**Kick-off: VTOL fixed-wing reconnaissance drone**

Regional fire and border services want to watch long lines of forest and frontier from places with no runway. We will build a battery-electric drone for them that takes off and lands vertically and cruises on a wing. Plan for 40 aircraft a year.

**Mission**
- Payload 1.5 kg: a stabilised day and thermal camera, plus up to 1.2 kg of the user's equipment inside. That equipment bolts down with four M4 screws on 100 × 70 mm.
- The camera looks from straight ahead to straight down, and 120° to either side. It stays 30 mm off level ground at any angle.
- Two hours in the air at about 22 m/s, including three minutes of hover.
- In hover, lift of at least 1.5 times the weight.

**Limits**
- Span below 3 m; take-off mass up to 15 kg with full payload.
- Flight loads of 3.8 g at full mass, with a factor of 1.5 to failure.
- Touch-down at 1.2 m/s on level ground without lasting damage.
- Supply below 60 V DC at full charge, since crews handle the plugs.

**In the field**
- It travels in a van: no packed piece longer than 1.3 m.
- Two people rig it in ten minutes with simple hand tools.
- A switch on the aircraft blocks every motor while people work on it, within reach from outside the propeller circles. A radio command stops the motors in use.
- Light rain, −10 to 40 °C.

**Who makes it**

We are a small aircraft maker with machining, sheet metal, plastics forming, printing, routing, laser cutting, welding, painting and electronics assembly. Outside suppliers cast, mould, extrude, laminate and forge for us, and sell the usual drives, avionics and stock.

---

**What two hours and a hover ask for**

I plan on 12 kg with batteries and camera, so 13.2 kg (130 N) with 1.2 kg in the bay. Four 446 mm lift propellers carry 32 N each. Ideal power is 32.4^1.5 / √(2 × 1.225 × 0.156) = 298 W each. At 45% overall efficiency that makes 2.65 kW, or 60 A at 44.4 V.

Two 6S packs of 25 Ah in series hold 1,110 Wh and weigh 4.5 kg. A pure multicopter would empty them in 25 minutes, so the wing has to do the work. One 6S bus would draw 120 A in hover. Fourteen cells reach 58.8 V, too close to 60. Twelve reach 50.4 V.

**Separate rotors for lift and cruise**

Tilting the lift rotors would save a motor. But their propellers have 147 mm of pitch, and at 22 m/s they would need 9,000 rpm before they pulled at all. Coarser blades would overload the motors in hover. So four fixed rotors lift, and one 15.5 × 10 inch pusher cruises; its pitch matches 22 m/s at 5,200 rpm.

A propeller on the nose would turn in front of the camera, so the pusher sits behind a T-tail. Its tips pass 230 mm above the ground.

The lift rotors hang under two booms, 806 mm apart across and 850 mm fore and aft. Thrust presses each motor against its mount instead of pulling on its screws. The price is blades only about 195 mm above the ground.

**A 2.5 m wing on two joiners**

The wing has about 0.54 m². With a maximum lift coefficient of 1.3 it stalls near 17.5 m/s, which leaves a quarter in hand at 22.

Each half-wing lifts 58 N per g at 0.49 m from the root, or 162 N m at 5.7 g. The 20 × 18 mm carbon joiner takes 84% of that by stiffness: 136 N m / 270 mm³ = 505 MPa. A 12 × 10 mm joiner 79 mm behind takes the rest. A 14 × 12 mm spar carries on outboard and sees 56 N m / 124 mm³ = 450 MPa where it leaves the main sleeve. I ignore the relief from wing and boom mass.

One rotor alone at full thrust, at most 85 N at 438 mm from the main joiner, twists the wing by 37 N m. The skins carry this to the root rib, which hands it to the joiners as ±468 N. The rib is therefore solid from joiner to joiner around its plug. A web of 12.75 mm would work at about 35 MPa in PA12, which breaks near 48: a factor of only 1.37. So it is 14.75 mm thick, which brings 30.3 MPa and a factor of 1.58. PA12 is weaker at 40 °C, and the saddle's matching web is only 9.85 mm thick: both have still to be worked out, and thickened if need be.

**Formed skins, printed fittings**

Fifteen shells per aircraft make 600 a year. Laminating would hold a mould through every cure; injection tools over a metre long make no sense for 40 sets. I form the shells from ASA in hollow tools, which leaves the outside true, and rout them: 0.9 mm for wing and tailplane, 1.0 mm for booms, 1.5 mm for the fuselage.

ASA is too soft to be the spar, so carbon tubes carry bending and routed foam cores back the wing skins. Most fuselage frames, the floor and the thin ribs of wing tip and tailplane are 3 mm laser-cut plywood. Saddle, fin, the wing's root and boom ribs and the control surfaces have pockets, hollows or double curves, and are sintered in PA12. Motor mounts are milled 6061, because they carry hot motors and hold cross pins.

**What each drive must give**

- **Lift rotors:** about 460 W at the shaft near 5,000 rpm is 0.88 N m, against 0.9 rated. With full payload the centre of gravity lies some 16 mm ahead of the rotors' centre, so the front pair sees about 0.91, just over its rating, for the minutes of hover. The supplier must confirm that at 40 °C, or the booms move forward. At the 150 A bus limit thrust rises by (150/60)^⅔ = 1.84 and torque to 1.6 N m, against a 1.9 peak. The 20 × 18 mm boom tube bends at 85 N × 395 mm / 270 mm³ = 124 MPa.
- **Pusher:** about 345 W at 6,000 rpm is 0.55 N m, against 0.8 rated.
- **Control surfaces:** an aileron at 27 m/s and 20° asks about 0.17 N m. The servo gives 0.5 × 19/15 = 0.63 N m through its horn.
- **Gimbal:** the roll axis is the most loaded. The pitch motor alone is 29 g at 34 mm, 0.010 N m; bracket and screws bring it to about 0.015, against 0.02 rated.

**Three feet**

Two sprung 7075 legs stand ahead of the centre of gravity, and a ventral fin is the third foot. Touch-down at 1.2 m/s brings 9.5 J. At about 23 N/mm each leg then sees 467 N, and its root 467 × 121 / 150 = 377 MPa, or about 390 through the outer screw holes, below the roughly 500 at which it sets.

The camera's room at touch-down sets the height of all three. If they were 20 mm shorter, 18 mm would be left under it at full roll, 12 too few. The legs gain their height by a steeper bend, 53°, and not by a wider reach, so their stress doesn't rise with it.

**Wires that part with the airframe**

Each lift motor has its own pair and its own 60 A contacts for its 52 A peak. The leads run between the joiners to the boom, then down to one controller for each rotor, inside the boom. Floating plugs mate as wings, booms and rear fuselage close. The cruise controller's heat sink looks out through the tail's skin. Two silicone tubes join the pitot to its sensor.

The power board links the packs, measures current and makes 5, 7.4 and 12 V. A latching switch under the chin cuts the pulses to all five controllers.

**Building and opening it**

Frames and saddle are bonded into one nose shell, then the other closes over them. The avionics tray slides in from behind with its loom and stays removable. The wing closes over cores and tubes; each boom closes round its own tube.

In the field the wings slide onto the joiners and four over-centre latches draw them home. Each boom takes two M5 screws, the tailplane two M4 and the rear fuselage four M4, after its antenna lead has been coupled by hand. Packs lift out through the hatch.

**Check against the brief**

- **Payload 1.5 kg and M4 pattern:** met; 1.2 kg in the bay, on four nuts at 100 × 70 mm, beside a 0.3 kg gimbal.
- **Camera view:** met; yaw ±150° against 120°, pitch to 30° past straight down.
- **Camera clearance 30 mm:** met. Standing, it has 77 mm level and about 62 mm at full roll, less 2 or 3 mm of sag in the legs. At touch-down the legs give 20 mm, and the camera, which hangs ahead of the feet, drops nearly 24. At full roll that leaves 62 − 24 = 38 mm.
- **Two hours:** to be tested. After hover and a 10% reserve, 444 W remain. With 30 W for avionics and 60% drive efficiency, the aircraft needs a lift-to-drag ratio of about 11.5.
- **Lift 1.5 times weight:** 1.84 by calculation; to be tested.
- **Span:** met, 2.5 m against 3 m.
- **Mass:** 13.2 kg estimated; to be weighed.
- **3.8 g with factor 1.5:** to be tested by proof-loading joiners and wing.
- **Touch-down:** to be tested by repeated dropping, with a look for cracks at the legs' screw holes. The load on the printed ventral fin must be worked out first.
- **Below 60 V:** met, 50.4 V.
- **Packed length 1.3 m:** met. The wing is 1.15 m once its joiners are drawn out; a boom is 0.98 m with its blades turned across it. The 1.5 m fuselage must be parted.
- **Ten minutes:** to be timed; two hex keys do it.
- **Motor block and radio stop:** radio stop planned through the flight controller, which ends the pulses, and to be tested; motor block not met until its switch has moved. It is reached from ahead of the nose, but with the hand between the front propellers.
- **Rain and temperature:** to be tested.

Weak spots, all open except for the cores' weight:
- A landing on one leg at 1.2 m/s bends that leg. It needs a wider root, unless the buyer excludes such landings.
- Above about 2.7 g the gimbal's roll axis gives way, short of 3.8 g. It needs a counterweight to the pitch motor.
- The thrust line lies high, so a full-power climb may take 17° of the elevator's 20°. Climb power must be limited or the elevator enlarged.
- The dense foam cores cost about half a kilogram over light ones.
- The power board would run above 100 °C at a steady 150 A, so such currents are for seconds only. A heat run must set how many, and the flight controller enforce it.
- The chin switch lies between the front rotors. With them turning, the crew uses the radio. A flatter one must replace it near a wing tip, about half a metre outside the propeller circles, because the wing is only 18 mm deep inside there and the present switch needs 20. That costs extra contacts at that wing's root. Their place, the new switch's seat and the way for its lead through the foam have still to be worked out. The model below has the chin switch, and isn't released for flight until it has moved.

design.py (build123d, millimetres) builds the pieces and their assembly, and ends with product, the parts list, where each made piece names the folder of its shop programs. Its other words: bodies: what moves as one, the first standing still; joins: how the copies of a body hold; joints: a tree, each at 0 in the pose drawn; stops: copies that meet at the end of a range; loops: pins that close a linkage; cables: drawn only; order: each copy with the way it comes from, and how far; show: about six seconds of the product at work; bends: pressed aside as the other moves; yearly: how many are made in a year; spec: the ratings, loads, sizes and flows of such a product; drives: what moves each axis; tools: tool points with their payload; balances: it walks, flies, swims or balances. Part 1 of 4:

FILE: design.py
"""VTOL fixed-wing reconnaissance drone: a quadplane with four hanging lift rotors, a T-tail and a pusher.

x is to the right, y forward, z up. A station s is the distance aft of the nose tip: y = -s. Heights count from a datum, STANCE above the floor.
Handed pieces are drawn for the right side and mirrored.
"""
import math
from functools import cache

from build123d import *


# ---- Walls and fits
SKIN = 0.9
HULL, BOOM_WALL = 1.5, 1.0
LIP = 0.5  # what the router leaves of the flange at the leading edges
WALL, WEB, PLY = 1.4, 2.5, 3  # printed shells, printed webs, plywood
BOND, BEAD = 0.15, 0.3  # glue line, and what the bead along the keel adds to it
SEAT = 0.1  # glue line round tubes, pins and plugs
PLAY = 0.3  # between pieces that part in the field
CORNER = 2  # inside corners of routed windows
PILOT = {2.2: 1.7, 2.9: 2.3}  # for tapping screws
CLEAR = {2: 2.4, 2.2: 2.6, 2.9: 3.3, 3: 3.4, 4: 4.5, 5: 5.5}
INSERT = {3: 6, 4: 8, 5: 10}  # length of the heat-set insert for each thread
HULL_STRIP, BOOM_STRIP, STRIP_T = 16, 10, 0.5  # widths and thickness of the glass strips that are bonded behind the seams
STANCE = 50  # keeps the camera 77 off the floor, and 38 at touch-down and full roll

# ---- Fuselage: station, half width, belly, widest line, spine, fullness above and below
FUSELAGE = [
    (0, 5, 190, 195, 200, 2, 2),
    (20, 26, 171, 195, 219, 2, 2.1),
    (65, 59, 146, 195, 247, 2.05, 2.3),
    (150, 94, 121, 195, 277, 2.1, 2.7),
    (220, 107, 113, 195, 291, 2.1, 2.8),
    (300, 110, 110, 195, 299, 2.1, 2.8),
    (425, 104, 110, 197, 301, 2.1, 2.8),
    (540, 92, 118, 203, 296, 2.1, 2.8),
    (660, 71, 138, 208, 287, 2.1, 2.6),
    (750, 58, 153, 208, 277, 2.1, 2.3),
    (940, 42, 170, 208, 256, 2.1, 2.1),
    (1110, 34, 175, 208, 244, 2.1, 2.1),
    (1180, 33, 176, 208, 241, 2.1, 2.1),
    (1240, 25, 178, 208, 237, 2.1, 2.1),
    (1300, 5, 184, 208, 229, 2.1, 2.1),
]
HULL_STATIONS = [0, 4, 9, 15, 22, 31, 42, 55, 70, 88, 108, *range(130, 1300, 24), 1300]
NOSE_END, NOSE_Z, PITOT = 12, 195, 64
SILL_Z, SILL_FRONT = 232, 62
GASKET, SQUEEZE = 2, 0.6  # foam under the hatch, at the wing roots and at the tail joint
HATCH_Z, HATCH_END = SILL_Z + GASKET - SQUEEZE, 386
ARCH_END, ARCH_DEPTH = HATCH_END - 1, 7
JOINT, COLLAR_END = 661, 671  # the double seam a little ahead of the wing's trailing edge
COLLAR_LIP = COLLAR_END + 22  # inside the tail boom
JOINT_GROOVE, GROOVE_LIP = JOINT - BOND + GASKET - SQUEEZE, 1.2  # floor and outer wall of the gasket's groove in the collar
FILLET_X = 45.5  # the wing fillets end in a step, not in a feather edge
PARTING_Z, CONE_START = 208, 1170
FRAMES = (168, 380, 478)  # front faces
FORMERS = (790, 1120)  # the front one is a watertight bulkhead
GLAND = {"plus": (-14, 226, 3.5), "minus": (-6, 226, 3.5), "cruise": (3, 222, 1.5), "tail": (11, 228, 2.5), "rudder": (11, 217, 3.3), "antenna": (0, 240, 2)}  # x, z, cable
DRAINS, DRAIN_D = (698, 797, 919, 1127), 3  # behind each ring in the tail boom's belly
FLOOR_Z = 141  # top face
PUCK_S, ANTENNA_S = 622, (418, 908)
SMA, SMA_HEX, SMA_PANEL, SMA_STUD = 6.35, 8, 3, 8  # bulkhead jacks, 1/4-36
STUD_D, STUD_FLAT, STUD_PANEL = 12, 5.5, 5  # M12 x 0.75 on the puck, where a flat sets its heading, and on the stop switch
SWITCH_S, SWITCH_LEAN, SWITCH_SEAT = 52, 25, 20  # under the chin, where it is reached from ahead of the nose
VENT_S = 866
CATCH_X, CATCH_S, CATCH_Z, CATCH_TRAVEL = 48, 368, 277, 6
TONGUE_S, TONGUE_END, HATCH_SWING = 45, 80, 5  # the hatch swings about its tongue's tip, by so many degrees, and is drawn aft

# ---- Wing; tip rows: x, further sweep of the leading and the trailing edge, rise, share of the thickness
WING_Z = 250  # chord plane
ROOT_X, HALF_SPAN = 100, 1250
ROOT_RIB_X = ROOT_X - PLAY / 2 + GASKET - SQUEEZE
WING_LE, WING_TE, LE_SWEEP, TE_SWEEP = 428, 716, 0.098, -0.037
WING_TIP = [(1100, 0, 0, 0, 1), (1125, 0, 0, 0, 1), (1160, 2, 2, 3, 1), (1190, 11, 6, 12, 0.95), (1215, 29, 12, 23, 0.85),
            (1235, 55, 19, 35, 0.65), (1245, 82, 24, 42, 0.4), (1250, 115, 27, 46, 0.15)]
WING_STATIONS = [*range(170, 1000, 70), 1000, 1045, 1080, 1105, 1125, 1143, 1160, 1176, 1190, 1203, 1215, 1225, 1233, 1239, 1244, 1247.5, HALF_SPAN]
SECTIONS = {"wing": (0.082, 0.036, 0.01), "tail": (0.046, 0.046, 0)}  # depth above and below the chord, rear camber
MAIN_TUBE, REAR_TUBE = (533, 6), (612, 5)  # station and height
SLEEVES = {"main": (MAIN_TUBE, 22, 20, 424, 320), "rear": (REAR_TUBE, 14, 12, 318, 300)}  # place, outside, joiner, length, the joiner's reach into it
SLIDE, END_PLAY, REAR_FLOAT = 0.2, 0.5, 0.5  # of the joiners: in the sleeves, at the stops, and of the rear one fore and aft in the saddle
STOP_FLOOR, STOP_FLANGE = 4, 2
OUTER_SPAR = (14, 12, 440)  # outside, bore, length; it telescopes into the main sleeve
CORE_END, TIP_RIB, BOOM_RIB = 1085, 1130, 15  # the last is a half width
CORE_CHORD, CORE_CORNER = (0.012, 0.93), 5.5  # shares of the chord that the foam fills, and its inside corners
TUNNELS = {"inner": (40, 10.5), "outer": (10, 7.5)}  # width and roof of the wires' way under each core
SLOT_WIDTH, SLOT_WEB = 30, 10  # lightening slots, narrow enough for the skin to bridge at 5.7 g
CORE_SLOTS = {"inner": {485: (164, 382), 644: (164, 382)},  # each row's station, and the webs between its slots
              "outer": {579: (431, 545, 665, 790), 617: (431, 545, 665), 655: (431, 622), 568: (880, 980, 1080), 605: (880, 980)}}
ROOT_PLUGS = (574.5, 7)
ROOT_WEB, ROOT_WAY_R = (-10, 16), 6  # ends of the solid webs round these plugs, from the root seam, and the corners of the ways through them
LATCHES = ((492, 15), (643, 5.5))  # station, height of the recess floor
RECESS = (-10, 53, 26)  # inner and outer end from the root seam, width
LATCH_PIVOT, BAIL_PIVOT, BAIL_BAR = (18, 6.4), (31, 3), (-3, 4.1)  # 20 degrees past centre: the bail stretches 0.55 more to let go
BOOM_SCREWS = ((506, 13.5), (641, 8.5))  # station, height of the seat
PYLON, PYLON_Z = (490, 657, 24), -11.5

# ---- Tailplane; tip rows as for the wing
TAIL_Z, TAIL_HALF_SPAN = 404, 366  # height
TAIL_SET = 5  # tailplane and thrust line point down by so many degrees, which trims the loaded aircraft
TAIL_LE, TAIL_TE, TAIL_LE_SWEEP, TAIL_TE_SWEEP, APEX = 1129, 1322.5, 0.372, 0.128, 28
TAIL_TIP = [(300, 0, 0, 0, 1), (322, 0, 0, 0, 1), (338, 4, 2, 0, 1), (351, 21, 5, 0, 0.85), (361, 52, 8, 0, 0.55), (366, 88, 10, 0, 0.15)]
TAIL_STATIONS = [0, 14, 30, 50, 80, 115, 150, 185, 220, 252, 280, 302, 318, 330, 339, 346, 352, 357, 361, 364, TAIL_HALF_SPAN]
TAIL_SPAR = (1268, 0)
TAIL_RIBS = (185, 270, 328)
TAIL_SCREWS, TAIL_SEAT = (1169, 1258), 3.5
TAIL_PAD, TAIL_PAD_Z, TAIL_PLUG_S = (1158, 1269, 22), -10.5, 1226

# ---- Control surfaces: lifting surface, inner end, outer end
FLAPS = {"aileron": ("wing", 634, 1123), "elevator": ("tail", 43, 322)}
FLAP_CHORD, FLAP_GAP, SHROUD = 44, 3, 4
AILERON_SPLIT = 878  # printed in two lengths
LUG_INSET, SPAR_AHEAD = 12, 8
HORN_AT = {"aileron": 215, "elevator": 62, "rudder": 105}  # along the hinge
LINK, ARM, HORN, HORN_EYE = 64, 15, 19, 1.6  # pushrod, servo arm, horn and its hole
BAY_Z, SERVO_Z = -9.5, -4  # face of the servo bay and servo axis, from the hinge
BAY, BAY_WINDOW = (-46, 12, 30, 82), (-40, 6, 32.5, 79.5)
BAY_SCREWS = [(x, y) for x in (-43, 9) for y in (40, 72)]
SERVO_SCREWS = (37.5, 74.5)
RUDDER_S, RUDDER_CHORD, RUDDER_Z = 1298, 60, (184, 331)

# ---- Fin and pusher
FIN = ((205, 1114), (352, 1182))  # height and leading edge at root and top
FIN_HALF = 9.8
FIN_FRAMES, FRAME_WAY = (1211, 1253), 24  # stations of the frames that run from the ventral fin up to the tailplane's pad, and their hole for leads and air
PUSHER_Z = 365
NACELLE = [(1100, 0), (1150, 25.5), (1328, 30)]  # station, radius
NACELLE_SEAM, NACELLE_MOUTH = 1133, 42  # its nose is printed apart
FIREWALL_S, FIREWALL_SPIGOT = 1346, 12
FIREWALL_D, SPIGOT_D, FIREWALL_BORE, FIREWALL_PLATE = 60, 55.8, 48, 3
FIREWALL_SCREWS, FIREWALL_VENTS, VENT_D, VENT_Z = (45, 135, 225, 315), (70, 110), 11, -10  # degrees about the axis
VENTRAL = ((-STANCE, 1232, 1282, 5), (180, 1176, 1280, 7))  # height, leading and trailing edge, half thickness
PUSHER_HUB, PUSHER_STUD, SPINNER_WASHER, SPINNER = 13, 8, 1.6, (14, 21)

# ---- Booms; rows as for the fuselage, from the boom's middle
BOOM_X, BOOM_S, BOOM_Z, ROTOR_Y = 403, 520, 197, 425  # height
BOOM = [(0, 17.5, -20, 0, 20, 2.3, 2.3), (300, 17.5, -20, 0, 20, 2.3, 2.3), (332, 17.5, -20, 0, 20, 2.3, 2.3), (360, 22, -21, 0, 21, 2.3, 2.3),
        (392, 32, -22, 0, 22, 2.3, 2.3), (425, 36, -23, 0, 23, 2.3, 2.3), (452, 31, -21, 0, 21, 2.3, 2.3), (473, 18, -14, 0, 14, 2.2, 2.2), (488, 3, -3, 0, 3, 2, 2)]
POD_STATIONS = [325, 338, 354, 372, 392, 412, 432, 450, 464, 475, 483, 488]
BOOM_TUBE_Z, MOTOR_FACE_Z = 5, -7
MOUNT_D, MOUNT_PLATE, SOCKET, SOCKET_Y, SOCKET_FLOOR = 36, 4, 24, (22, 50), 26
MOUNT_BORE, MOUNT_WAY, MOUNT_EYE = 20 + 2 * BOND, 14, 10
TUBE_PIN, PIN_HOLE, PIN_Y = 3, 2.98, 38  # pins through the tube clock and keep the saddle and both mounts; the last is from the motor's axis
BOOM_STRIP_END = 465
LIFT_BOLTS, POD_HOLE, MOTOR_HOLE = 25, 8, 60
CONTROLLER_Y, CONTROLLER_Z, CONTROLLER_WAY = 280, -8, 38  # the last is half of the window that it comes out by
CONTROLLER_SCREWS = [(9, 33.5), (-9, -33.5)]
PROP_BOLTS, PROP_HUB, CLAMP = 12, 7, (22, 2)
PARKED = {"front right": 2, "rear right": -3, "front left": -1, "rear left": -6}  # degrees from the boom

# ---- Motors: base diameter and height, bell diameter, start and end, hub diameter and end, slots, poles, bolt circle and thread
LIFT_MOTOR = (48, 5.5, 55.6, 7.5, 33, 20, 39, 24, 28, LIFT_BOLTS, 3)
CRUISE_MOTOR = (40, 8, 56, 12, 40, 20, 55, 12, 14, 30, 4)
# Blades: radius, chord, blade angle, lead of the mid-chord
LIFT_BLADE = [(8, 17, 0, 0), (24, 21, 13, 0), (48, 37, 20, 0), (75, 42, 18, 0), (115, 37, 12, 0), (165, 28, 8, 1), (205, 20, 6, 2), (217, 17, 6, 2), (223, 9, 6, -1)]
PUSHER_BLADE = [(7, 15, 45, 0), (25, 21, 46, 0), (55, 29, 36, 0), (95, 32, 25, 0), (140, 25, 18, 0), (180, 15, 15, 0), (195, 6, 14, -2)]

# ---- Legs
LEG_S, LEG_X, LEG_Z, LEG_SWEEP = 332, 62, 106, 45  # root
LEG_T, LEG_R, LEG_ANGLE, LEG_LENGTH, LEG_WIDTHS = 5, 25, 53, 166, (36, 24, 15)  # widths at the root, where it leaves the fuselage, and at the foot
LEG_SCREWS = [(x, y) for x in (-12, -50) for y in (-10, 10)]
GEAR_PAD, GEAR_HALF = 20, 24  # half lengths of the block outside and inside the belly
FOOT = (183, 11 - STANCE, 22, 20)  # x, z, diameter, length

# ---- Gimbal
GIMBAL_S, GIMBAL_Z, BALL, BALL_FLAT = 120, 58, 62, 27
GIMBAL_MOTOR, GIMBAL_BOLTS, GIMBAL_WAY = (28, 14), 18, 5
BRACKET_T, BRACKET_W, BRACKET_R = 2, 26, 2
ROLL_FACE, YAW_FACE = 37, 54  # from the ball's centre to the rotors
WELL_D, WELL_FLANGE, WELL_Z, DAMPER, POST = 44, 82, 148, 13, 35
DAMPERS = [(x, y) for x in (-24, 24) for y in (-22, 22)]
CAMERAS = {"day": (11, 14), "thermal": (-11, 16)}  # height and lens diameter
SHELL_SCREWS = ((-20, 16), (-20, -16))
GYRO, GYRO_X, GYRO_PITCH = (20, 12, 1.6), -18, 14

# ---- Supply and avionics
PACK, PACK_GAP = (74, 200, 74), 0.5
PACK_S = FRAMES[2] - PACK[1]
PACK_X = (PACK[0] + PACK_GAP) / 2
PACK_FRAME, PACK_STOP = PACK_S - PACK_GAP - PLY, (12, 66, 8)  # front face; its two lugs stand through the floor: from, to, height
STRAPS, STRAP = (296, 367), (20, 1.2)
PAYLOAD_S, PAYLOAD_BOLTS, PAYLOAD_PLUG = 224, (100, 70), (70, 213)  # four M4; x and height of its socket
PACK_POWER, PACK_PLUG_Z, PACK_POLES, PACK_EARS = (35, 16), 244, 8, 22  # QS8; plus is at the keyed end, to the right, on both
PACK_FLANGE, PACK_SOCKET, PACK_GRIP = 2.5, 26, 32
SIGNAL, SOCKET_DEPTH, PLUG_DEPTH = (14, 7), 14, 10  # sealed multi-pole
DSUB, DSUB_EARS, DSUB_MATED, DSUB_FLOAT = (53, 12.5, 0.9), 23.5, 8.2, 0.8  # D-sub 9W4: flange, its holes, from seat to seat, the plug's float
EAR_BOSS = 10  # behind the seat; the screws' pilots run right through, which lets the powder out
CUPS, CUP_DEPTH, PIN_DEPTH = (15.5, 8.6, -8.6, -15.5), 14.5, 8  # its four power contacts, and how far their cups and the signals' stand behind the seat
COUPLER = (8, 20)  # diameter and length of the connector in the rear antenna's lead
JOINT_WEB, JOINT_FACE, JOINT_PLUG_Z = 634, 641, 240
JOINT_SCREWS, JOINT_SCREW_S, JOINT_EYE = ((74.5, 218), (72.5, 178)), 651, 11.6  # seat and height, station, hole in the shell
TRAY_Z, TRAY_HALF, DECK_Z = 160, 44, 192
BOARD, BOARD_S, BOARD_Z = (74, 120, 1.6), 556, 166
BOARD_HOLES = [(x, y) for x in (-32, 32) for y in (-55, 55)]
WIRE_PADS = {"right pack": ((22, 50), (8, 50)), "left pack": ((-8, 50), (-22, 50)), "tail": ((-18, 4), (-10, 4)),  # plus, minus
             **{f"{side} {end} wing": ((x, y), (x, y - 16)) for side, x in (("right", 31), ("left", -31)) for end, y in (("front", 25), ("rear", 17))}}
WIRE_HOLES = {"pack": 4.4, "wing": 3.75, "tail": 3}
HEADERS = {"autopilot": (10, 5), "right wing": (19, -55), "tail": (0, -55), "left wing": (-19, -55), "computer": (28, -42), "receiver": (16, -42),
           "radio": (-16, -42), "stop": (-28, -42)}
DECK_S, DECK_POSTS = 562, [(x, y) for x in (-40.5, 40.5) for y in (-42, 42)]
AUTOPILOT_S = 520
MODULES = {"radio": (34, 52, 13), "receiver": (34, 52, 11), "computer": (46, 72, 15), "airspeed": (16, 20, 9)}

CUT, KEEP = Mode.SUBTRACT, Mode.INTERSECT
X, Y, Z = Vector(1, 0, 0), Vector(0, 1, 0), Vector(0, 0, 1)
BASED = (Align.CENTER, Align.CENTER, Align.MIN)


# ================================================================ Places and plain features
def at(x, s, z):
    return Vector(x, -s, z)


def facing(point, way, across=None):
    return Plane(point, x_dir=across, z_dir=way).location


def across(s):
    """A frame's plane: x and z as drawn, extruding aft."""
    return Plane.XZ.offset(s)


def along(x):
    """A rib's plane: station and z as drawn, extruding inboard."""
    return Plane((x, 0, 0), x_dir=-Y, z_dir=-X)


def other(place, symmetric="x"):
    """The place of the left copy of a piece that is symmetric along that axis of its own, or mirrored along x."""
    plane, turn = Plane(place), lambda v: Vector(-v.X, v.Y, v.Z)
    return facing(turn(plane.origin), turn(plane.z_dir) * (-1 if symmetric == "z" else 1), turn(plane.x_dir) * (-1 if symmetric == "x" else 1))


def both(places, symmetric="x"):
    return [*places, *(other(place, symmetric) for place in places)]


def moved(place, places):
    return [place * p for p in places]


def circle_of(count, d, z=0, start=0):
    return [Rot(0, 0, start + k * 360 / count) * Pos(d / 2, 0, z) for k in range(count)]


def block(x0=-2000, x1=2000, s0=-2000, s1=2000, z0=-500, z1=900):
    return Solid.make_box(x1 - x0, s1 - s0, z1 - z0, Plane((x0, -s1, z0)))


def slab(x0, x1, y0, y1, z0, z1):
    return block(x0, x1, -y1, -y0, z0, z1)


def rod(a, b, d):
    a, b = Vector(a), Vector(b)
    return Solid.make_cylinder(d / 2, (b - a).length, Plane(a, z_dir=b - a))


def rods(places, d, z0, z1):
    return [place * rod((0, 0, z0), (0, 0, z1), d) for place in places]


def boss(places, d, z0, z1):
    add(rods(places, d, z0, z1))


def drill(places, d, z0, z1):
    add(rods(places, d, z0, z1), mode=CUT)


def lead_in(places, d, z=0, size=0.5):
    """A chamfer at the mouth of bores that open toward +z."""
    add([place * Solid.make_cone(d / 2 - 0.1, d / 2 + size + 0.1, size + 0.2, Plane((0, 0, z - size - 0.1))) for place in places], mode=CUT)


def insert_holes(places, thread):
    drill(places, thread + 1, -INSERT[thread], 3)
    drill(places, thread + 0.4, -INSERT[thread] - 2.5, 0)


def prism(face, z0, z1):
    return Solid.extrude(Pos(0, 0, z0) * face, (0, 0, z1 - z0))


def common(body, *others):
    for limit in others:
        body = body & limit
        body = Part(list(body)) if isinstance(body, list) else body
    return body


def polygon(points, radius=0):
    face = Face(Wire.make_polygon([Vector(*p) for p in points]))
    face = face if face.normal_at().Z > 0 else -face
    return face.fillet_2d(radius, face.vertices()) if radius else face


def window(x0, x1, y0, y1, radius=CORNER):
    return polygon([(x0, y0), (x1, y0), (x1, y1), (x0, y1)], radius)


def disc(x, y, d):
    return Face(Wire(Edge.make_circle(d / 2, Plane((x, y, 0)))))


def stadium(x, s0, s1, width, grow=0):
    return window(x - width / 2 - grow, x + width / 2 + grow, -s1 - grow, -s0 + grow, width / 2 + grow - 0.5)


def hexagon(flats):
    return polygon([(flats / math.sqrt(3) * math.cos(k * math.pi / 3), flats / math.sqrt(3) * math.sin(k * math.pi / 3)) for k in range(6)])


def spline(points, tangents=None):
    return Edge.make_spline(points, tangents, parameters=list(range(len(points))), scale=False)


def closed(*runs):
    """A wire of splines (lists of points) and corners (points), joined by lines."""
    runs = [run if isinstance(run, list) else [run] for run in runs]
    edges = []
    for run, following in zip(runs, runs[1:] + runs[:1]):
        if len(run) > 1:
            edges.append(spline(run))
        if (run[-1] - following[0]).length > 1e-6:
            edges.append(Edge.make_line(run[-1], following[0]))
    return Wire(edges)


def curve(rows, v):
    """The other columns at v, on smooth curves through the rows that never overshoot them."""
    steps = [b[0] - a[0] for a, b in zip(rows, rows[1:])]
    rates = [[(q - p) / h for p, q in zip(a[1:], b[1:])] for a, b, h in zip(rows, rows[1:], steps)]
    slopes = [rates[0], *([3 * (g + h) / ((2 * h + g) / p + (h + 2 * g) / q) if p * q > 0 else 0 for p, q in zip(a, b)]
                          for a, b, g, h in zip(rates, rates[1:], steps, steps[1:])), rates[-1]]
    k = min(sum(row[0] <= v for row in rows[1:]), len(steps) - 1)
    h, t = steps[k], (v - rows[k][0]) / steps[k]
    return [(1 + 2 * t) * (1 - t) ** 2 * a + t * (1 - t) ** 2 * h * p + t * t * (3 - 2 * t) * b + t * t * (t - 1) * h * q
            for a, b, p, q in zip(rows[k][1:], rows[k + 1][1:], slopes[k], slopes[k + 1])]


def handed(piece, side):
    return piece if side == "right" else piece.mirror(Plane.YZ)


# ================================================================ Fuselage and boom lines
def round_point(rows, s, turn):
    half, low, mid, high, above, below = curve(rows, abs(s))
    c, n = math.cos(turn), math.sin(turn)
    power, height = (above, high - mid) if n >= 0 else (below, mid - low)
    r = (abs(c) ** power + abs(n) ** power) ** (-1 / power)
    return Vector(half * r * c, 0, mid + height * r * n)


def round_half(rows, s, side, inset=0, count=12):
    """The upper (1) or lower (-1) half of a section from right to left, inset square to the surface."""
    points = []
    for k in range(count + 1):
        turn = side * math.pi * k / count
        run = round_point(rows, s, turn + 1e-4) - round_point(rows, s, turn - 1e-4)
        normal = Vector(run.Z, 0, -run.X if 0 < k < count else 0).normalized()
        slope = (round_point(rows, s + 0.5, turn) - round_point(rows, s - 0.5, turn)).dot(normal)
        bead = BEAD * min(math.sin(turn), 0) ** 16 * (inset > HULL)
        points.append(round_point(rows, s, turn) - normal * (inset + bead) * math.hypot(1, slope) - Y * s)
    return points


def round_arc(points, side):
    step = (points[1] - points[0]).length
    return spline(points, [Z * side * step, Z * -side * step])


def round_section(rows, s, inset=0):
    return Wire([round_arc(round_half(rows, s, side, inset), side) for side in (1, -1)])


@cache
def hull(inset, s0, s1):
    """The fuselage's body, inset, from a little ahead of s0 to a little behind s1."""
    return Solid.make_loft([round_section(FUSELAGE, s, inset) for s in HULL_STATIONS if max(s0 - 40, 9 * (inset > 0)) <= s <= s1 + 40])


def hull_part(inset, s0, s1, **limits):
    return common(hull(inset, s0, s1), block(s0=s0, s1=s1, **limits))


def hull_face(s, inset, rows=FUSELAGE):
    """A section as a flat face: x across, y up."""
    face = Face(across(s).to_local_coords(round_section(rows, s, inset)))
    return face if face.normal_at().Z > 0 else -face


def hull_prism(s, inset, s0, s1, rows=FUSELAGE):
    return across(0) * prism(hull_face(s, inset, rows), s0, s1)


def hull_top(x, s):
    half, _, mid, high, power, _ = curve(FUSELAGE, s)
    return mid + (high - mid) * max(1 - (abs(x) / half) ** power, 0) ** (1 / power)


def hull_side(s, z, inset):
    """Half the width of the room at that height."""
    points = round_half(FUSELAGE, s, 1 if z > curve(FUSELAGE, s)[2] else -1, inset, 96)
    return next(a.X + (b.X - a.X) * (z - a.Z) / (b.Z - a.Z) for a, b in zip(points, points[1:]) if (a.Z - z) * (b.Z - z) <= 0)


def half_section(rows, s, side, inset=0):
    """One half of a round section: the outside stops at the glue line, an inset room reaches past it."""
    points = round_half(rows, s, side, inset)
    if inset:
        corners = [points[-1], points[-1] - Z * side, points[0] - Z * side, points[0]]
    else:
        points[0], points[-1] = (p + Z * side * BOND / 2 for p in (points[0], points[-1]))
        corners = [points[-1], points[0]]
    return Wire([round_arc(points, side), *(Edge.make_line(a, b) for a, b in zip(corners, corners[1:]))])


def half_body(rows, stations, side, inset=0):
    return Solid.make_loft([half_section(rows, s, side, inset) for s in stations])


def half_boom(side, inset=0):
    """A straight shaft with a pod at each end."""
    stations = [*POD_STATIONS[:-1], POD_STATIONS[-1] - inset]
    with BuildPart() as boom:
        add(Solid.extrude(Face(half_section(BOOM, stations[0], side, inset)), Y * 2 * stations[0]))
        with PolarLocations(0, 2):
            add(half_body(BOOM, stations, side, inset))
    return boom.part


def mirrored(stations):
    return [*(-s for s in stations[:0:-1]), *stations]


# ================================================================ Wing and tailplane lines
def shares(first=0, last=1, count=12):
    """Shares of the chord, closer together at the nose."""
    a, b = math.acos(1 - first), math.acos(1 - last)
    return [round(1 - math.cos(a + (b - a) * k / count), 9) for k in range(count + 1)]


SPOTS = shares()


def naca(u):
    return 2.969 * math.sqrt(u) - 1.26 * u - 3.516 * u ** 2 + 2.843 * u ** 3 - 1.036 * u ** 4


def plan(surface, x):
    """Leading edge, trailing edge, rise and share of the thickness at x."""
    x = abs(x)
    if surface == "wing":
        front, rear, tip = WING_LE + LE_SWEEP * (x - ROOT_X), WING_TE + TE_SWEEP * (x - ROOT_X), WING_TIP
    else:
        front = TAIL_LE + TAIL_LE_SWEEP * (x + APEX * math.exp(-x / APEX))
        rear, tip = TAIL_TE + TAIL_TE_SWEEP * (x + APEX * math.exp(-x / APEX)), TAIL_TIP
    lead, trail, rise, share = curve(tip, max(x, tip[0][0]))
    return front + lead, rear + trail, rise, share


def foil_point(surface, x, u, side, grow=0):
    """A point on the inside of the upper (1) or lower (-1) skin at the share u of the chord, moved outward by grow."""
    front, rear, rise, share = plan(surface, x)
    sweep, _, climb, _ = ((b - a) for a, b in zip(plan(surface, x - 0.5), plan(surface, x + 0.5)))
    above, below, camber = SECTIONS[surface]
    nose = min(math.hypot(1, sweep), 3)
    chord = rear - front - SKIN * nose
    height = lambda v: BOND / 2 + chord * share * ((above if side > 0 else below) * naca(v) + side * camber * 4 * v * v * (1 - v))
    lean = math.atan((height(u + 1e-6) - height(u)) / 1e-6 / chord) if u else math.pi / 2
    return at(x, rear - (1 - u) * chord - grow * nose * math.sin(lean) * (u < 1), rise + side * (height(u) + grow * math.cos(lean) * math.hypot(1, climb)))


def foil(surface, x, side, grow=0, spots=SPOTS):
    return [foil_point(surface, x, u, side, grow) for u in spots]


def foil_heights(surface, x, s, grow=0):
    front, rear, *_ = plan(surface, x)
    return [foil_point(surface, x, (s - front - SKIN) / (rear - front - SKIN), side, grow).Z for side in (-1, 1)]


def room_section(surface, x, inset=BOND, first=0.012, last=0.95):
    spots = shares(first, last)
    return closed(foil(surface, x, 1, -inset, spots), foil(surface, x, -1, -inset, spots)[::-1])


@cache
def room(surface, x0, x1, inset=BOND, first=0.012, last=0.95):
    """The room between the skins."""
    return Solid.make_loft([room_section(surface, x0 + (x1 - x0) * k / 8, inset, first, last) for k in range(9)])


def skin_stations(surface):
    return [ROOT_X + PLAY / 2, *WING_STATIONS] if surface == "wing" else mirrored(TAIL_STATIONS)


def flanged(surface, x, side):
    """The outside of a skin, which starts one glue line off the level of its trailing edge."""
    run = foil(surface, x, side, SKIN)
    return [Vector(x, p.Y, side * max(side * p.Z, side * run[-1].Z + BOND * (p is run[0]))) for p in run]


def skin_section(surface, x, side):
    first = 0.0002 * (1 + plan(surface, x)[2])  # the inside rounds off into the lip, more so in the raised tip
    outside, inside = flanged(surface, x, side), foil(surface, x, side, spots=shares(first))[::-1]
    lip, wall = outside[0] + Y * LIP, Z * side * SKIN
    return closed(outside, inside, outside[0] - wall, lip - wall * 0.7, lip)


def hinge_point(surface, x):
    """The centre of a control surface's round nose, and its radius."""
    s = plan(surface, x)[1] - FLAP_CHORD
    low, high = foil_heights(surface, x, s, SKIN)
    return at(x, s, (low + high) / 2), (high - low) / 2


@cache
def hinge(name):
    """x along the hinge from its inner end, y forward, -z toward the horn."""
    if name == "rudder":
        return facing(at(0, RUDDER_S, RUDDER_Z[0]), -X, Z)
    surface, x0, x1 = FLAPS[name]
    start, end = hinge_point(surface, x0)[0], hinge_point(surface, x1)[0]
    way = (end - start).normalized()
    return facing(start, (Z - way * way.Z).normalized(), way)


def hinge_length(name):
    return RUDDER_Z[1] - RUDDER_Z[0] if name == "rudder" else (FLAPS[name][2] - FLAPS[name][1]) / Plane(hinge(name)).x_dir.X


def horn_place(name):
    return hinge(name) * Pos(HORN_AT[name], 0, 0)


def lugs(name):
    """Each lug's distance along the hinge, and the way that its pin comes from."""
    middle = [(AILERON_SPLIT - FLAPS[name][1] - LUG_INSET, 1)] if name == "aileron" else []
    return [(LUG_INSET, -1), *middle, (hinge_length(name) - LUG_INSET, 1)]


def flap_gap(name):
    """What the skins give up to a control surface, in plan."""
    surface, x0, x1 = FLAPS[name]
    edge = lambda x: -(hinge_point(surface, x0)[0] + Plane(hinge(name)).x_dir * (x - x0) / Plane(hinge(name)).x_dir.X).Y - SHROUD
    return polygon([(x, -edge(x) - back) for x, back in ((x0 - FLAP_GAP, 0), (x1 + FLAP_GAP, 0), (x1 + FLAP_GAP, 70), (x0 - FLAP_GAP, 70))], CORNER)


def bay_opening(name):
    x0, x1, y0, y1 = BAY
    corners = [(horn_place(name) * Pos(x, y, BAY_Z + 2)).position for x, y in ((x0 - BOND, y0 - BOND), (x1 + BOND, y0 - BOND), (x1 + BOND, y1 + BOND), (x0 - BOND, y1 + BOND))]
    return polygon([(p.X, p.Y) for p in corners], 4)


def skin_windows(surface, side):
    """All that is routed out of a skin, in plan."""
    if surface == "tail":
        pair = [flap_gap("elevator"), *([bay_opening("elevator")] if side < 0 else [])]
        middle = [disc(0, -s, 12.4) for s in TAIL_SCREWS] if side > 0 else [stadium(0, *TAIL_PAD, BOND)]
        return [*pair, *(face.mirror(Plane.YZ) for face in pair), *middle]
    if side < 0:
        return [flap_gap("aileron"), bay_opening("aileron"), stadium(BOOM_X, *PYLON, BOND)]
    return [flap_gap("aileron"), *(disc(BOOM_X, -s, 15.4) for s, _ in BOOM_SCREWS), *(Pos(ROOT_X, -s) * recess() for s, _ in LATCHES)]


def recess():
    return window(RECESS[0], RECESS[1], -RECESS[2] / 2, RECESS[2] / 2, 3)


def plug_outline(size, grow=0):
    """Two cut corners key the plug."""
    a, b = size[0] / 2 + grow, size[1] / 2 + grow
    return polygon([(-a, -b), (a - b / 2, -b), (a, -b / 2), (a, b / 2), (a - b / 2, b), (-a, b)])


def plug_ears(seat, z=0):
    return [seat * Pos(x, 0, z) for x in (DSUB_EARS, -DSUB_EARS)]


def plug_room(grow=0):
    """Round a D-sub's flange, with its float."""
    a, b = (size / 2 + DSUB_FLOAT + SEAT + grow for size in DSUB[:2])
    return window(-a, a, -b, b, 1.5)


def plug_boss(seat, high):
    return [seat * prism(plug_room(2), -WEB, high), *rods(plug_ears(seat), 6, -EAR_BOSS, 0)]


def root_web():
    """From joiner to joiner and from skin to skin, in the saddle and the root rib: it carries the boom's twist past the plug."""
    return block(*(ROOT_X + x for x in ROOT_WEB), MAIN_TUBE[0], REAR_TUBE[0], *foil_heights("wing", ROOT_X, MAIN_TUBE[0], SKIN))


def cut_plug_seat(seat, corner=CORNER, deep=EAR_BOSS + SEAT):
    """The way behind the seat is wide enough to pass the connector end on, with its leads."""
    add([seat * prism(plug_room(), 0, DSUB_MATED), seat * prism(window(-21, 21, -6.6, 6.6, corner), -CUP_DEPTH, 1)], mode=CUT)
    drill(plug_ears(seat), PILOT[2.2], -deep, 1)


def spanwise(tube, x=0):
    return facing(at(x, *tube), X)


# ================================================================ Where the fittings and screws stand
TILT = Pos(0, -RUDDER_S, PUSHER_Z) * Rot(-TAIL_SET, 0, 0) * Pos(0, RUDDER_S, -PUSHER_Z)
WING, TAIL = Pos(0, 0, WING_Z), TILT * Pos(0, 0, TAIL_Z)
RIGHT_BOOM = Pos(BOOM_X, -BOOM_S, BOOM_Z)
GIMBAL = Pos(0, -GIMBAL_S, GIMBAL_Z)
FIREWALL = TILT * facing(at(0, FIREWALL_S, PUSHER_Z), -Y, X)
NACELLE_FRONT = facing(at(0, NACELLE_SEAM, PUSHER_Z), Y)
LEG = facing(at(LEG_X, LEG_S, LEG_Z), -Z, X)
BOOM_ENDS = [Location(), Rot(0, 0, 180)]
PYLON_TOP = WING_Z + PYLON_Z - BOOM_Z

MATE = Pos(0, 0, DSUB_MATED) * Rot(0, 180, 0)  # from a socket's seat to its plug's
ROOT_SOCKET = facing(at(ROOT_X - 4, *ROOT_PLUGS), X, Y)
BOOM_SOCKET = facing(at(BOOM_X, ROOT_PLUGS[0], PYLON_Z + 7), -Z, Y)
JOINT_SOCKET = facing(at(0, JOINT_FACE - 4, JOINT_PLUG_Z), -Y, X)
TAIL_PLUG = facing(at(0, TAIL_PLUG_S, TAIL_PAD_Z), -Z, Y)
PACK_PLUGS = [facing(at(x, HATCH_END, PACK_PLUG_Z), -Y, X) for x in (PACK_X, -PACK_X)]
PACK_SCREWS = [place * facing((x, 0, -PACK_FLANGE), -Z) for place in PACK_PLUGS for x in (PACK_EARS, -PACK_EARS)]
PAYLOAD_NUTS = [Pos(x * PAYLOAD_BOLTS[0] / 2, y * PAYLOAD_BOLTS[1] / 2 - PAYLOAD_S, FLOOR_Z - PLY) for x in (1, -1) for y in (1, -1)]
PAYLOAD_SOCKET = facing(at(PAYLOAD_PLUG[0], FRAMES[0] + PLY, PAYLOAD_PLUG[1]), Y, X)
LATCH_PLACES = [Pos(ROOT_X, -s, z) for s, z in LATCHES]
LATCH_SCREWS = [Pos(x, 0, 1) for x in (25, 41)]
KEEPER_SCREWS = [Pos(-6.8, y, 1) for y in (-3.5, 3.5)]
CATCHES = [Pos(x, -CATCH_S, CATCH_Z) for x in (CATCH_X, -CATCH_X)]
SPINE = [Pos(0, -s, round(hull_top(0, s)) + 2) for s in (*ANTENNA_S, PUCK_S)]
JOINT_SEATS = both([facing(at(x, JOINT_SCREW_S, z), X) for x, z in JOINT_SCREWS])
LEG_SEATS = both([LEG * Pos(x, y, 0) for x, y in LEG_SCREWS])
DRAIN_PLACES = [facing(at(0, s, curve(FUSELAGE, s)[1]), -Z) for s in DRAINS]
STOP_SWITCH = Pos(0, -SWITCH_S, math.floor(curve(FUSELAGE, SWITCH_S)[1])) * Rot(180 + SWITCH_LEAN, 0, 0)
DAMPER_SEATS = [Pos(x, y - GIMBAL_S, WELL_Z) for x, y in DAMPERS]
TRAY_SCREWS = [facing(at(x, JOINT_WEB + 2 * WEB, TRAY_Z + 16), -Y) for x in (51, -51)]
FIREWALL_SEATS = [FIREWALL * Rot(0, 0, turn) * facing((FIREWALL_D / 2 + 0.5, 0, NACELLE[-1][0] - FIREWALL_S - FIREWALL_SPIGOT / 2), X) for turn in FIREWALL_SCREWS]
BOOM_CONTROLLER = facing((0, CONTROLLER_Y, CONTROLLER_Z), -Z, X)
CRUISE_CONTROLLER = Pos(-28, -953, 221) * Rot(0, 0, 4) * facing((0, 0, 0), -X, Z)
CONTROLLER_SEATS = [Pos(x, y, 1.5) for x, y in CONTROLLER_SCREWS]
ON_DECK = {"radio": Pos(-19, -592, DECK_Z + PLY), "receiver": Pos(19, -592, DECK_Z + PLY)}
ON_FRAME = {"computer": facing(at(12, FRAMES[0], 194), Y, Z), "airspeed": facing(at(-54, FRAMES[0], 197), Y, X)}
GIMBAL_MOTORS = {"yaw": facing((0, 0, YAW_FACE + GIMBAL_MOTOR[1]), -Z, Y), "roll": facing((0, -ROLL_FACE - GIMBAL_MOTOR[1], 0), Y, Z),
                 "pitch": facing((BALL_FLAT + GIMBAL_MOTOR[1], 0, 0), -X, Y)}
CAMERA_SCREWS = {name: [facing((8.5, -13.5, z + k), -X) for k in (-7 * z / abs(z), -1.5 * z / abs(z))] for name, (z, _) in CAMERAS.items()}
GYRO_SEAT = facing((GYRO_X, 0, 0), X, Z)
GYRO_EARS = [Pos(x, 0, 0) for x in (GYRO_PITCH / 2, -GYRO_PITCH / 2)]


def module_ears(name):
    return [Pos(0, way * (MODULES[name][1] / 2 + 4), 0) for way in (1, -1)]


def flat_holes(places, d, plane=Plane.XY):
    return [disc(*tuple(plane.to_local_coords(place.position))[:2], d) for place in places]


# ================================================================ Formed skins
@cache
def make_foil_skin(surface, side):
    with BuildPart() as skin:
        add(Solid.make_loft([skin_section(surface, x, side) for x in skin_stations(surface)]))
        add([prism(face, -30, 60) for face in skin_windows(surface, side)], mode=CUT)
    return skin.part


def make_wing_upper_skin(side="right"):
    return handed(make_foil_skin("wing", 1), side)


def make_wing_lower_skin(side="right"):
    return handed(make_foil_skin("wing", -1), side)


def make_tailplane_upper_skin():
    return make_foil_skin("tail", 1)


def make_tailplane_lower_skin():
    return make_foil_skin("tail", -1)


def belly_windows():
    return [disc(0, -SWITCH_S, SWITCH_SEAT + 2 * PLAY), disc(0, -GIMBAL_S, WELL_D + 2 * PLAY),
            window(-LEG_X - PLAY, LEG_X + PLAY, -LEG_S - GEAR_PAD - PLAY, -LEG_S + GEAR_PAD + PLAY, 4)]


@cache
def make_nose_shell(side="right"):
    if side == "left":
        return handed(make_nose_shell(), side)
    with BuildPart() as shell:
        add(hull_part(0, NOSE_END + BOND, JOINT - BOND, x0=BOND / 2, z1=SILL_Z))
        add(hull(HULL, NOSE_END, JOINT), mode=CUT)
        add([prism(face, 90, 170) for face in belly_windows()], mode=CUT)
        drill(JOINT_SEATS[:2], JOINT_EYE, -15, 5)
    return shell.part


def hatch_windows():
    return [stadium(p.position.X, CATCH_S - CATCH_TRAVEL - 2.5, CATCH_S + 2.5, 5) for p in CATCHES]


def make_hatch():
    with BuildPart() as hatch:
        add(hull_part(0, NOSE_END, HATCH_END - 0.6, z0=HATCH_Z))
        add(hull(HULL, NOSE_END, HATCH_END), mode=CUT)
        add([prism(face, CATCH_Z, 320) for face in hatch_windows()], mode=CUT)
    return hatch.part


TAIL_BOOM_STATIONS = [s for s in HULL_STATIONS if JOINT <= s <= CONE_START + 30]
TAIL_BOOM_STATIONS[0] = JOINT


def tail_boom_windows(side):
    if side < 0:
        return []
    notch = [(CRUISE_CONTROLLER * Pos(0, y, z)).position for y, z in ((CONTROLLER_WAY, 5), (-CONTROLLER_WAY, 5), (-CONTROLLER_WAY, 30), (CONTROLLER_WAY, 30))]
    return [disc(0, -ANTENNA_S[1], 20.6), stadium(0, VENT_S - 7, VENT_S + 7, 5), polygon([(p.X, p.Y) for p in notch], 4.5)]


def make_tail_boom(side):
    with BuildPart() as skin:
        add(half_body(FUSELAGE, TAIL_BOOM_STATIONS, side))
        add(block(s0=COLLAR_END + BOND, s1=CONE_START - BOND), mode=KEEP)
        add(half_body(FUSELAGE, TAIL_BOOM_STATIONS, side, HULL), mode=CUT)
        for face in tail_boom_windows(side):
            add(prism(face, PARTING_Z - 5, 300), mode=CUT)
        if side < 0:
            drill(DRAIN_PLACES, DRAIN_D, -5, 2)
    return skin.part


def motor_places():
    return [end * Pos(0, ROTOR_Y, MOTOR_FACE_Z) for end in BOOM_ENDS]


def lift_bolts(z=0):
    return circle_of(4, LIFT_BOLTS, z, 45)


def pylon(grow=0):
    return Pos(0, BOOM_S) * stadium(0, *PYLON, grow)


def boom_windows(side):
    if side > 0:
        return [pylon(BOND), *flat_holes([motor * bolt for motor in motor_places() for bolt in lift_bolts()], POD_HOLE)]
    return [*flat_holes(motor_places(), MOTOR_HOLE), *(end * window(-12.5, 12.5, CONTROLLER_Y - CONTROLLER_WAY, CONTROLLER_Y + CONTROLLER_WAY) for end in BOOM_ENDS)]


def make_boom_skin(side):
    with BuildPart() as skin:
        add(half_boom(side))
        add(half_boom(side, BOOM_WALL), mode=CUT)
        add([prism(face, -30, 30) for face in boom_windows(side)], mode=CUT)
    return skin.part


# ================================================================ Printed fuselage pieces
@cache
def fairing():
    """The wing's root section, swelling into the spine and rounding into the fuselage's sides."""
    sections = []
    for x in (ROOT_X + 2, *range(96, 40, -6)):
        inward = max(ROOT_X - x, 0) / 60
        front, rear = WING_LE - 22 * inward ** 2, WING_TE + 62 * inward ** 3
        runs = []
        for side in (1, -1):
            run = []
            for u, p in zip(SPOTS, foil("wing", ROOT_X, side, SKIN)):
                s, z = front + (rear - front) * (-p.Y - WING_LE) / (WING_TE - WING_LE), WING_Z + p.Z
                over = hull_top(x, s) - z
                swell = 0.93 * (over if over > 16 else max(over + 16, 0) ** 2 / 64) * (1 - (1 - naca(u)) ** 3)
                run.append(at(x, s, z + swell * (side > 0)))
            runs.append(run)
        sections.append(closed(runs[0], runs[1][::-1]))
    return Solid.make_loft(sections)


def paired(solids):
    return [*solids, *(solid.mirror(Plane.YZ) for solid in solids)]


def cut_jack_seat(place):
    """A hexagon keeps the antenna's jack from turning."""
    drill([place], SMA + PLAY, -SMA_PANEL, 1)
    add(place * prism(hexagon(SMA_HEX + PLAY), -16, -SMA_PANEL), mode=CUT)


def make_wing_saddle():
    edge, front, puck = ROOT_X - PLAY / 2, SPINE[0], SPINE[2]
    shelf = PACK_PLUG_Z + PACK_POWER[1] / 2 + PLAY
    with BuildPart() as inside:
        add(hull_part(HULL, HATCH_END + WEB, JOINT + 5))
        add(block(s1=JOINT_WEB - 1, z1=SILL_Z + 4), mode=CUT)
        add(hull_part(HULL + BOND + WALL, HATCH_END + WEB, JOINT_WEB + 3, z1=SILL_Z + 6))
        stub = Face(room_section("wing", ROOT_X, WALL - SKIN, 0.03, 0.79))
        add(Solid.extrude(WING * Pos(-WEB, 0, 0) * stub, (2 * (WEB - ROOT_X), 0, 0)))
        add(paired([*(WING * p * slab(RECESS[0] - 2, 5, -15, 15, -7.5, 30) for p in LATCH_PLACES), *plug_boss(WING * ROOT_SOCKET, 5)]), mode=CUT)
        add(paired([WING * root_web()]), mode=CUT)
        drill([WING * spanwise(MAIN_TUBE)], 23, -ROOT_X, ROOT_X)
        drill([WING * spanwise(REAR_TUBE)], 16, -ROOT_X, ROOT_X)
        drill([front], 14, -8, 5)
        drill([puck], 22, -STUD_PANEL, 5)
        add(block(s1=HATCH_END + 14, z0=shelf, z1=shelf + 2), mode=CUT)  # stiffens the front wall against the pack plugs
        drill(PACK_SCREWS, 7, -11, 0)
        with BuildPart(mode=CUT):  # crossed ribs under the front antenna
            add([block(-1, 1, HATCH_END, ANTENNA_S[0] + 30, SILL_Z + 40, 320), block(-70, 70, ANTENNA_S[0] - 1, ANTENNA_S[0] + 1, SILL_Z + 40, 320)])
            add(hull_prism(ANTENNA_S[0], HULL + 9, HATCH_END - 1, ANTENNA_S[0] + 31), mode=CUT)
    with BuildPart() as saddle:
        add(hull(0, HATCH_END, JOINT))
        add(paired([fairing()]))
        add(block(-edge, edge, HATCH_END, JOINT - BOND, SILL_Z + BOND), mode=KEEP)
        add(hull_part(HULL + BOND, HATCH_END + 40, JOINT_WEB - 2, z0=SILL_Z - 8, z1=SILL_Z + 1))  # lip inside the nose shells
        add(inside.part, mode=CUT)
        for x in (PACK_X, -PACK_X):  # open below, so that the pack sockets come out with their leads
            add(block(x - PACK_POWER[0] / 2 - PLAY, x + PACK_POWER[0] / 2 + PLAY, HATCH_END - 1, HATCH_END + 15, z1=shelf), mode=CUT)
        drill(PACK_SCREWS, PILOT[2.9], -12, 0)
        drill([Pos(0, 24 - HATCH_END, hull_top(0, HATCH_END))], 52, -4, 9)  # finger notch
        for tube, d, free in ((MAIN_TUBE, 20, 0), (REAR_TUBE, 12, REAR_FLOAT)):
            half = (d + PLAY) / 2
            bore = window(-half - free, half + free, -half, half, d / 2) if free else disc(0, 0, 2 * half)
            add(WING * (along(0) * prism(Pos(*tube) * bore, -ROOT_X, ROOT_X)), mode=CUT)
            lead_in(both([WING * spanwise(tube, edge)]), d + PLAY, size=1)
        add(paired([WING * p * prism(recess(), 0, 40) for p in LATCH_PLACES]), mode=CUT)
        for seat in both([WING * ROOT_SOCKET]):
            cut_plug_seat(seat, ROOT_WAY_R)
        drill(both([WING * p * screw for p in LATCH_PLACES for screw in KEEPER_SCREWS]), PILOT[2.2], -7, 0)  # blind, since rain stands in the recesses
        drill([p * Pos(0, 0, -0.15) * Rot(90, 0, 0) for p in CATCHES], 4.4, 0, HATCH_END + WEB + 1 - CATCH_S)  # the bolts bear on top
        boss([front, puck], 20, -3.2, 0)
        cut_jack_seat(front)
        add(puck * common(rod((0, 0, -12), (0, 0, 1), STUD_D + PLAY), block(x1=STUD_FLAT + PLAY / 2)), mode=CUT)
    return saddle.part


def make_joint_frame():
    with BuildPart() as frame:
        add(hull_part(HULL + BOND, JOINT_WEB, JOINT - BOND))
        boss(JOINT_SEATS, 11, -9, 0)
        add(hull_prism(JOINT, 4, JOINT_WEB + WEB, JOINT + 1), mode=CUT)
        add(plug_boss(JOINT_SOCKET, 0))
        add(across(0) * prism(window(-TRAY_HALF - 1, TRAY_HALF + 1, TRAY_Z - 2.5, JOINT_PLUG_Z - 10, 1), JOINT_WEB - 1, JOINT), mode=CUT)
        cut_plug_seat(JOINT_SOCKET)
        add(block(-19, 19, JOINT_WEB - 1, JOINT, JOINT_PLUG_Z - 11, JOINT_PLUG_Z), mode=CUT)  # the socket drops out with the tray
        boss(TRAY_SCREWS, 8, -11, -WEB - 1)
        drill(TRAY_SCREWS, PILOT[2.9], -12, 0)
        drill(JOINT_SEATS, CLEAR[4], -12, 1)
        add(across(0) * prism(window(-26, 26, JOINT_PLUG_Z + 13, JOINT_PLUG_Z + 36, 10), JOINT_WEB - 1, JOINT), mode=CUT)  # way for the antenna lead, and to the puck's nut
    return frame.part


@cache
def make_wing_fillet(side="right"):
    if side == "left":
        return handed(make_wing_fillet(), side)
    with BuildPart() as tail:
        add(common(fairing(), block(FILLET_X, ROOT_X - PLAY / 2, JOINT + BOND)))
        add(hull(-BOND, JOINT, 800), mode=CUT)
    return tail.part

def make_tail_collar():
    seat = JOINT_SOCKET * MATE
    with BuildPart() as collar:
        add(hull_part(0, JOINT + BOND, COLLAR_END))
        add(hull_prism(JOINT, GROOVE_LIP, JOINT, JOINT_GROOVE), mode=CUT)
        add(hull_part(HULL + BOND, COLLAR_END - 1, COLLAR_LIP))
        add(hull_prism(JOINT, 4 + PLAY, JOINT_FACE + BOND, JOINT + 2))
        add(hull_part(HULL + BOND + WALL, JOINT + 3, COLLAR_LIP + 1), mode=CUT)
        with BuildPart(mode=CUT):
            add(hull_prism(JOINT, 4 + PLAY + 2, JOINT_FACE - 1, JOINT + 4))
            drill(JOINT_SEATS, 10, -22, 0)
            add([*plug_boss(seat, 6), seat * slab(-80, 80, -2, 2, -5, 6)], mode=CUT)
        cut_plug_seat(seat)
        insert_holes(moved_along(JOINT_SEATS, -10), 4)
        drill(JOINT_SEATS, 5, -10, -3)
    return collar.part


def moved_along(places, z):
    return [place * Pos(0, 0, z) for place in places]


def upright_foil(z, front, rear, half, end=None, inset=0):
    """A symmetric section of the fin, from its nose to the station end."""
    last = (end - front) / (rear - front) if end else 1
    run = [at((half - inset) * naca(u * last) + (0.8 * u * last if not inset else 0), front + 2 * inset + u * last * (rear - front - 2 * inset), z) for u in SPOTS]
    return closed([*(Vector(-p.X, p.Y, p.Z) for p in run[:0:-1]), *run])


def fin_body(inset, end):
    (z0, s0), (z1, s1) = FIN
    return Solid.make_loft([upright_foil(z0 + (z1 - z0) * k / 6, s0 + (s1 - s0) * k / 6, RUDDER_S + RUDDER_CHORD, FIN_HALF, end, inset) for k in range(7)])


def nacelle(inset=0):
    """An elliptic nose and a slender cone."""
    (tip, _), (s0, r0), (s1, r1) = NACELLE
    nose = Edge.make_ellipse(s0 - tip - inset, r0 - inset, Plane(at(0, s0, PUSHER_Z), x_dir=Y, z_dir=X), 0, 90)
    corners = [nose @ 1, at(0, s1, PUSHER_Z + r1 - inset), at(0, s1, PUSHER_Z), nose @ 0]
    return Solid.revolve(Face(Wire([nose, *(Edge.make_line(a, b) for a, b in zip(corners, corners[1:]))])), 360, Axis(nose @ 0, Y))


def bay(place, z1, grow=0):
    x0, x1, y0, y1 = BAY
    return place * prism(window(x0 - grow, x1 + grow, y0, y1, 3.8), BAY_Z, z1)


def cut_bay(place, z1):
    add(place * prism(window(*BAY_WINDOW, 1), BAY_Z - 5, z1), mode=CUT)
    drill([place * Pos(x, y, BAY_Z) for x, y in BAY_SCREWS], PILOT[2.2], -1, 6.5)


def lug_slots(name):
    return [hinge(name) * slab(x - 1.5 - SEAT, x + 1.5 + SEAT, SPAR_AHEAD - 1, SPAR_AHEAD + 6, -1.8 - SEAT, 1.8 + SEAT) for x, _ in lugs(name)]


def ventral_tongue(grow=0):
    return prism(window(-4 - grow, 4 + grow, -1255 - grow, -1200 + grow, 2), 170, 190 + grow)


def make_fin():
    post, servo = RUDDER_S - SPAR_AHEAD, horn_place("rudder")
    screws = [TAIL * Pos(0, -s, TAIL_PAD_Z) for s in TAIL_SCREWS]
    with BuildPart() as inside:
        add(hull_part(WALL, CONE_START + 3, post - 8))
        add(hull_prism(CONE_START, HULL + BOND + WALL, CONE_START - 25, CONE_START + 4))
        add(common(fin_body(WALL, post - 4), block(s0=CONE_START + 5)))
        add(common(fin_body(WALL, post - 4), block(z0=hull_top(0, CONE_START - 30) + 3)))
        add(TILT * common(nacelle(WALL), block(s0=NACELLE_SEAM + 6)))
        boss([TILT * NACELLE_FRONT], NACELLE_MOUTH, -8, 1)
        add([bay(servo, -2), ventral_tongue(2), TAIL * TAIL_PLUG * prism(plug_outline(SIGNAL, 2), -1, SOCKET_DEPTH - 2)], mode=CUT)
        drill(screws, 10, -12, 1)
        with BuildPart(mode=CUT):
            add([block(-40, 40, s - 1, s + 1, 170, TAIL_Z) for s in FIN_FRAMES])
            add(bay(servo, FIN_HALF), mode=CUT)
            drill([TILT * NACELLE_FRONT], FRAME_WAY, NACELLE_SEAM - post, 0)
            for x, z, d in ((0, PARTING_Z + 5, 12), (9, 184, 5), (-9, 184, 5)):  # for the rudder's lead, powder and water
                add(rod(at(x, FIN_FRAMES[0] - 2, z), at(x, FIN_FRAMES[1] + 2, z), d), mode=CUT)
        add(TILT * block(s0=NACELLE[-1][0] - FIREWALL_SPIGOT - 2, z0=FIN[1][0] - 30), mode=CUT)
    with BuildPart() as fin:
        add(fin_body(0, post + 3))
        add(hull_part(-BOND, FIN[0][1] - 5, CONE_START), mode=CUT)  # its root lies on the tail boom
        add(hull_part(0, CONE_START, post + 3))
        add(block(s1=post), mode=KEEP)
        add(hull_prism(CONE_START, HULL + BOND, CONE_START - 20, CONE_START + 1))
        add(TILT * common(nacelle(), block(s0=NACELLE_SEAM)))
        add(TILT * prism(stadium(0, *TAIL_PAD), PUSHER_Z + 15, TAIL_Z + TAIL_PAD_Z))
        add(bay(servo, -2))
        boss(FIREWALL_SEATS, 7.5, -2, 0)
        add(inside.part, mode=CUT)
        lead_in([TILT * NACELLE_FRONT], NACELLE_MOUTH)
        drill([FIREWALL], SPIGOT_D + PLAY, NACELLE[-1][0] - FIREWALL_S - FIREWALL_SPIGOT - 3, 0)
        drill(FIREWALL_SEATS, CLEAR[3], -5, 1)
        cut_bay(servo, 2)
        add(servo * prism(window(BAY[0] - PLAY, BAY[1] + PLAY, BAY[2] - PLAY, BAY[3] + PLAY, 4), BAY_Z - 3, BAY_Z), mode=CUT)
        add([*lug_slots("rudder"), ventral_tongue(SEAT), TAIL * TAIL_PLUG * prism(plug_outline(SIGNAL, SEAT), -1, SOCKET_DEPTH + 1)], mode=CUT)
        insert_holes(screws, 4)
    return fin.part


def make_nacelle_nose():
    with BuildPart() as nose:
        add(common(nacelle(), block(s1=NACELLE_SEAM - BOND)))
        boss([NACELLE_FRONT], NACELLE_MOUTH - 2 * SEAT, -5, 1)
        add(common(nacelle(WALL), block(s1=NACELLE_SEAM - 3)), mode=CUT)
        drill([NACELLE_FRONT], NACELLE_MOUTH - 3, -6, 4)
    return nose.part


def make_ventral_fin():  # the third foot
    def body(inset, z0, z1):
        rows = [curve([*VENTRAL], z) for z in (z0, (z0 + z1) / 2, z1)]
        return Solid.make_loft([upright_foil(z, a, b, half, a + 0.85 * (b - a) if inset else None, inset) for z, (a, b, half) in zip((z0, (z0 + z1) / 2, z1), rows)])

    with BuildPart() as skid:
        with Locations(at(0, (VENTRAL[0][1] + VENTRAL[0][2]) / 2, 6 - STANCE)):
            Box(14, 62, 12)
        fillet(skid.edges(), 4)
    with BuildPart() as fin:
        add(body(0, 4 - STANCE, VENTRAL[1][0] + 6))
        add(hull_part(-BOND, CONE_START, RUDDER_S - 5), mode=CUT)
        add(ventral_tongue())
        add(body(WALL, 14 - STANCE, 166), mode=CUT)
        add(skid.part)
        drill([Pos(0, -s, 0) for s in (1212, 1240)], 5, 160, 195)  # lets the powder out
    return fin.part


def make_nose_cone():
    with BuildPart() as cone:
        add(hull_part(0, 0.01, NOSE_END - PLAY))
        add(hull_prism(NOSE_END, HULL + BOND, NOSE_END - 1, NOSE_END + 1))
        add(hull_part(HULL + BOND, NOSE_END + 0.5, NOSE_END + 12))
        add(hull_part(HULL + BOND + 4, NOSE_END + 6, NOSE_END + 13), mode=CUT)
        drill([facing(at(0, 0, NOSE_Z), Y)], 6 + SEAT, -30, 1)
    return cone.part


def make_gear_block():
    with BuildPart() as gear:
        add(hull_part(HULL + BOND, LEG_S - GEAR_HALF, LEG_S + GEAR_HALF, x0=-LEG_X - 8, x1=LEG_X + 8, z1=FLOOR_Z - PLY))
        add(prism(window(-LEG_X, LEG_X, -LEG_S - GEAR_PAD, -LEG_S + GEAR_PAD, 3.8), LEG_Z, FLOOR_Z - PLY - 5))
        with BuildSketch(Plane.XY.offset(LEG_Z + 14)):
            with Locations((0, -LEG_S)), GridLocations(39, 22, 3, 2):
                RectangleRounded(36.5, 19, 3)
        extrude(amount=30, mode=CUT)
        insert_holes(LEG_SEATS, 5)
    return gear.part


def make_gimbal_well():
    axis, reach = [Pos(0, -GIMBAL_S, 0)], (GIMBAL_S - 50, GIMBAL_S + 50)
    with BuildPart() as well:
        add(rod(at(0, GIMBAL_S, 100), at(0, GIMBAL_S, WELL_Z), WELL_FLANGE))
        add(hull(HULL + BOND + 2, *reach), mode=CUT)
        boss(DAMPER_SEATS, 10, -40, 0)
        add(hull(HULL + BOND, *reach), mode=KEEP)
        add(common(rod(at(0, GIMBAL_S, 100), at(0, GIMBAL_S, WELL_Z - 6), WELL_D), hull(0, *reach)))
        drill(axis, WELL_D - 4, 100, WELL_Z)
        insert_holes(DAMPER_SEATS, 3)
    return well.part
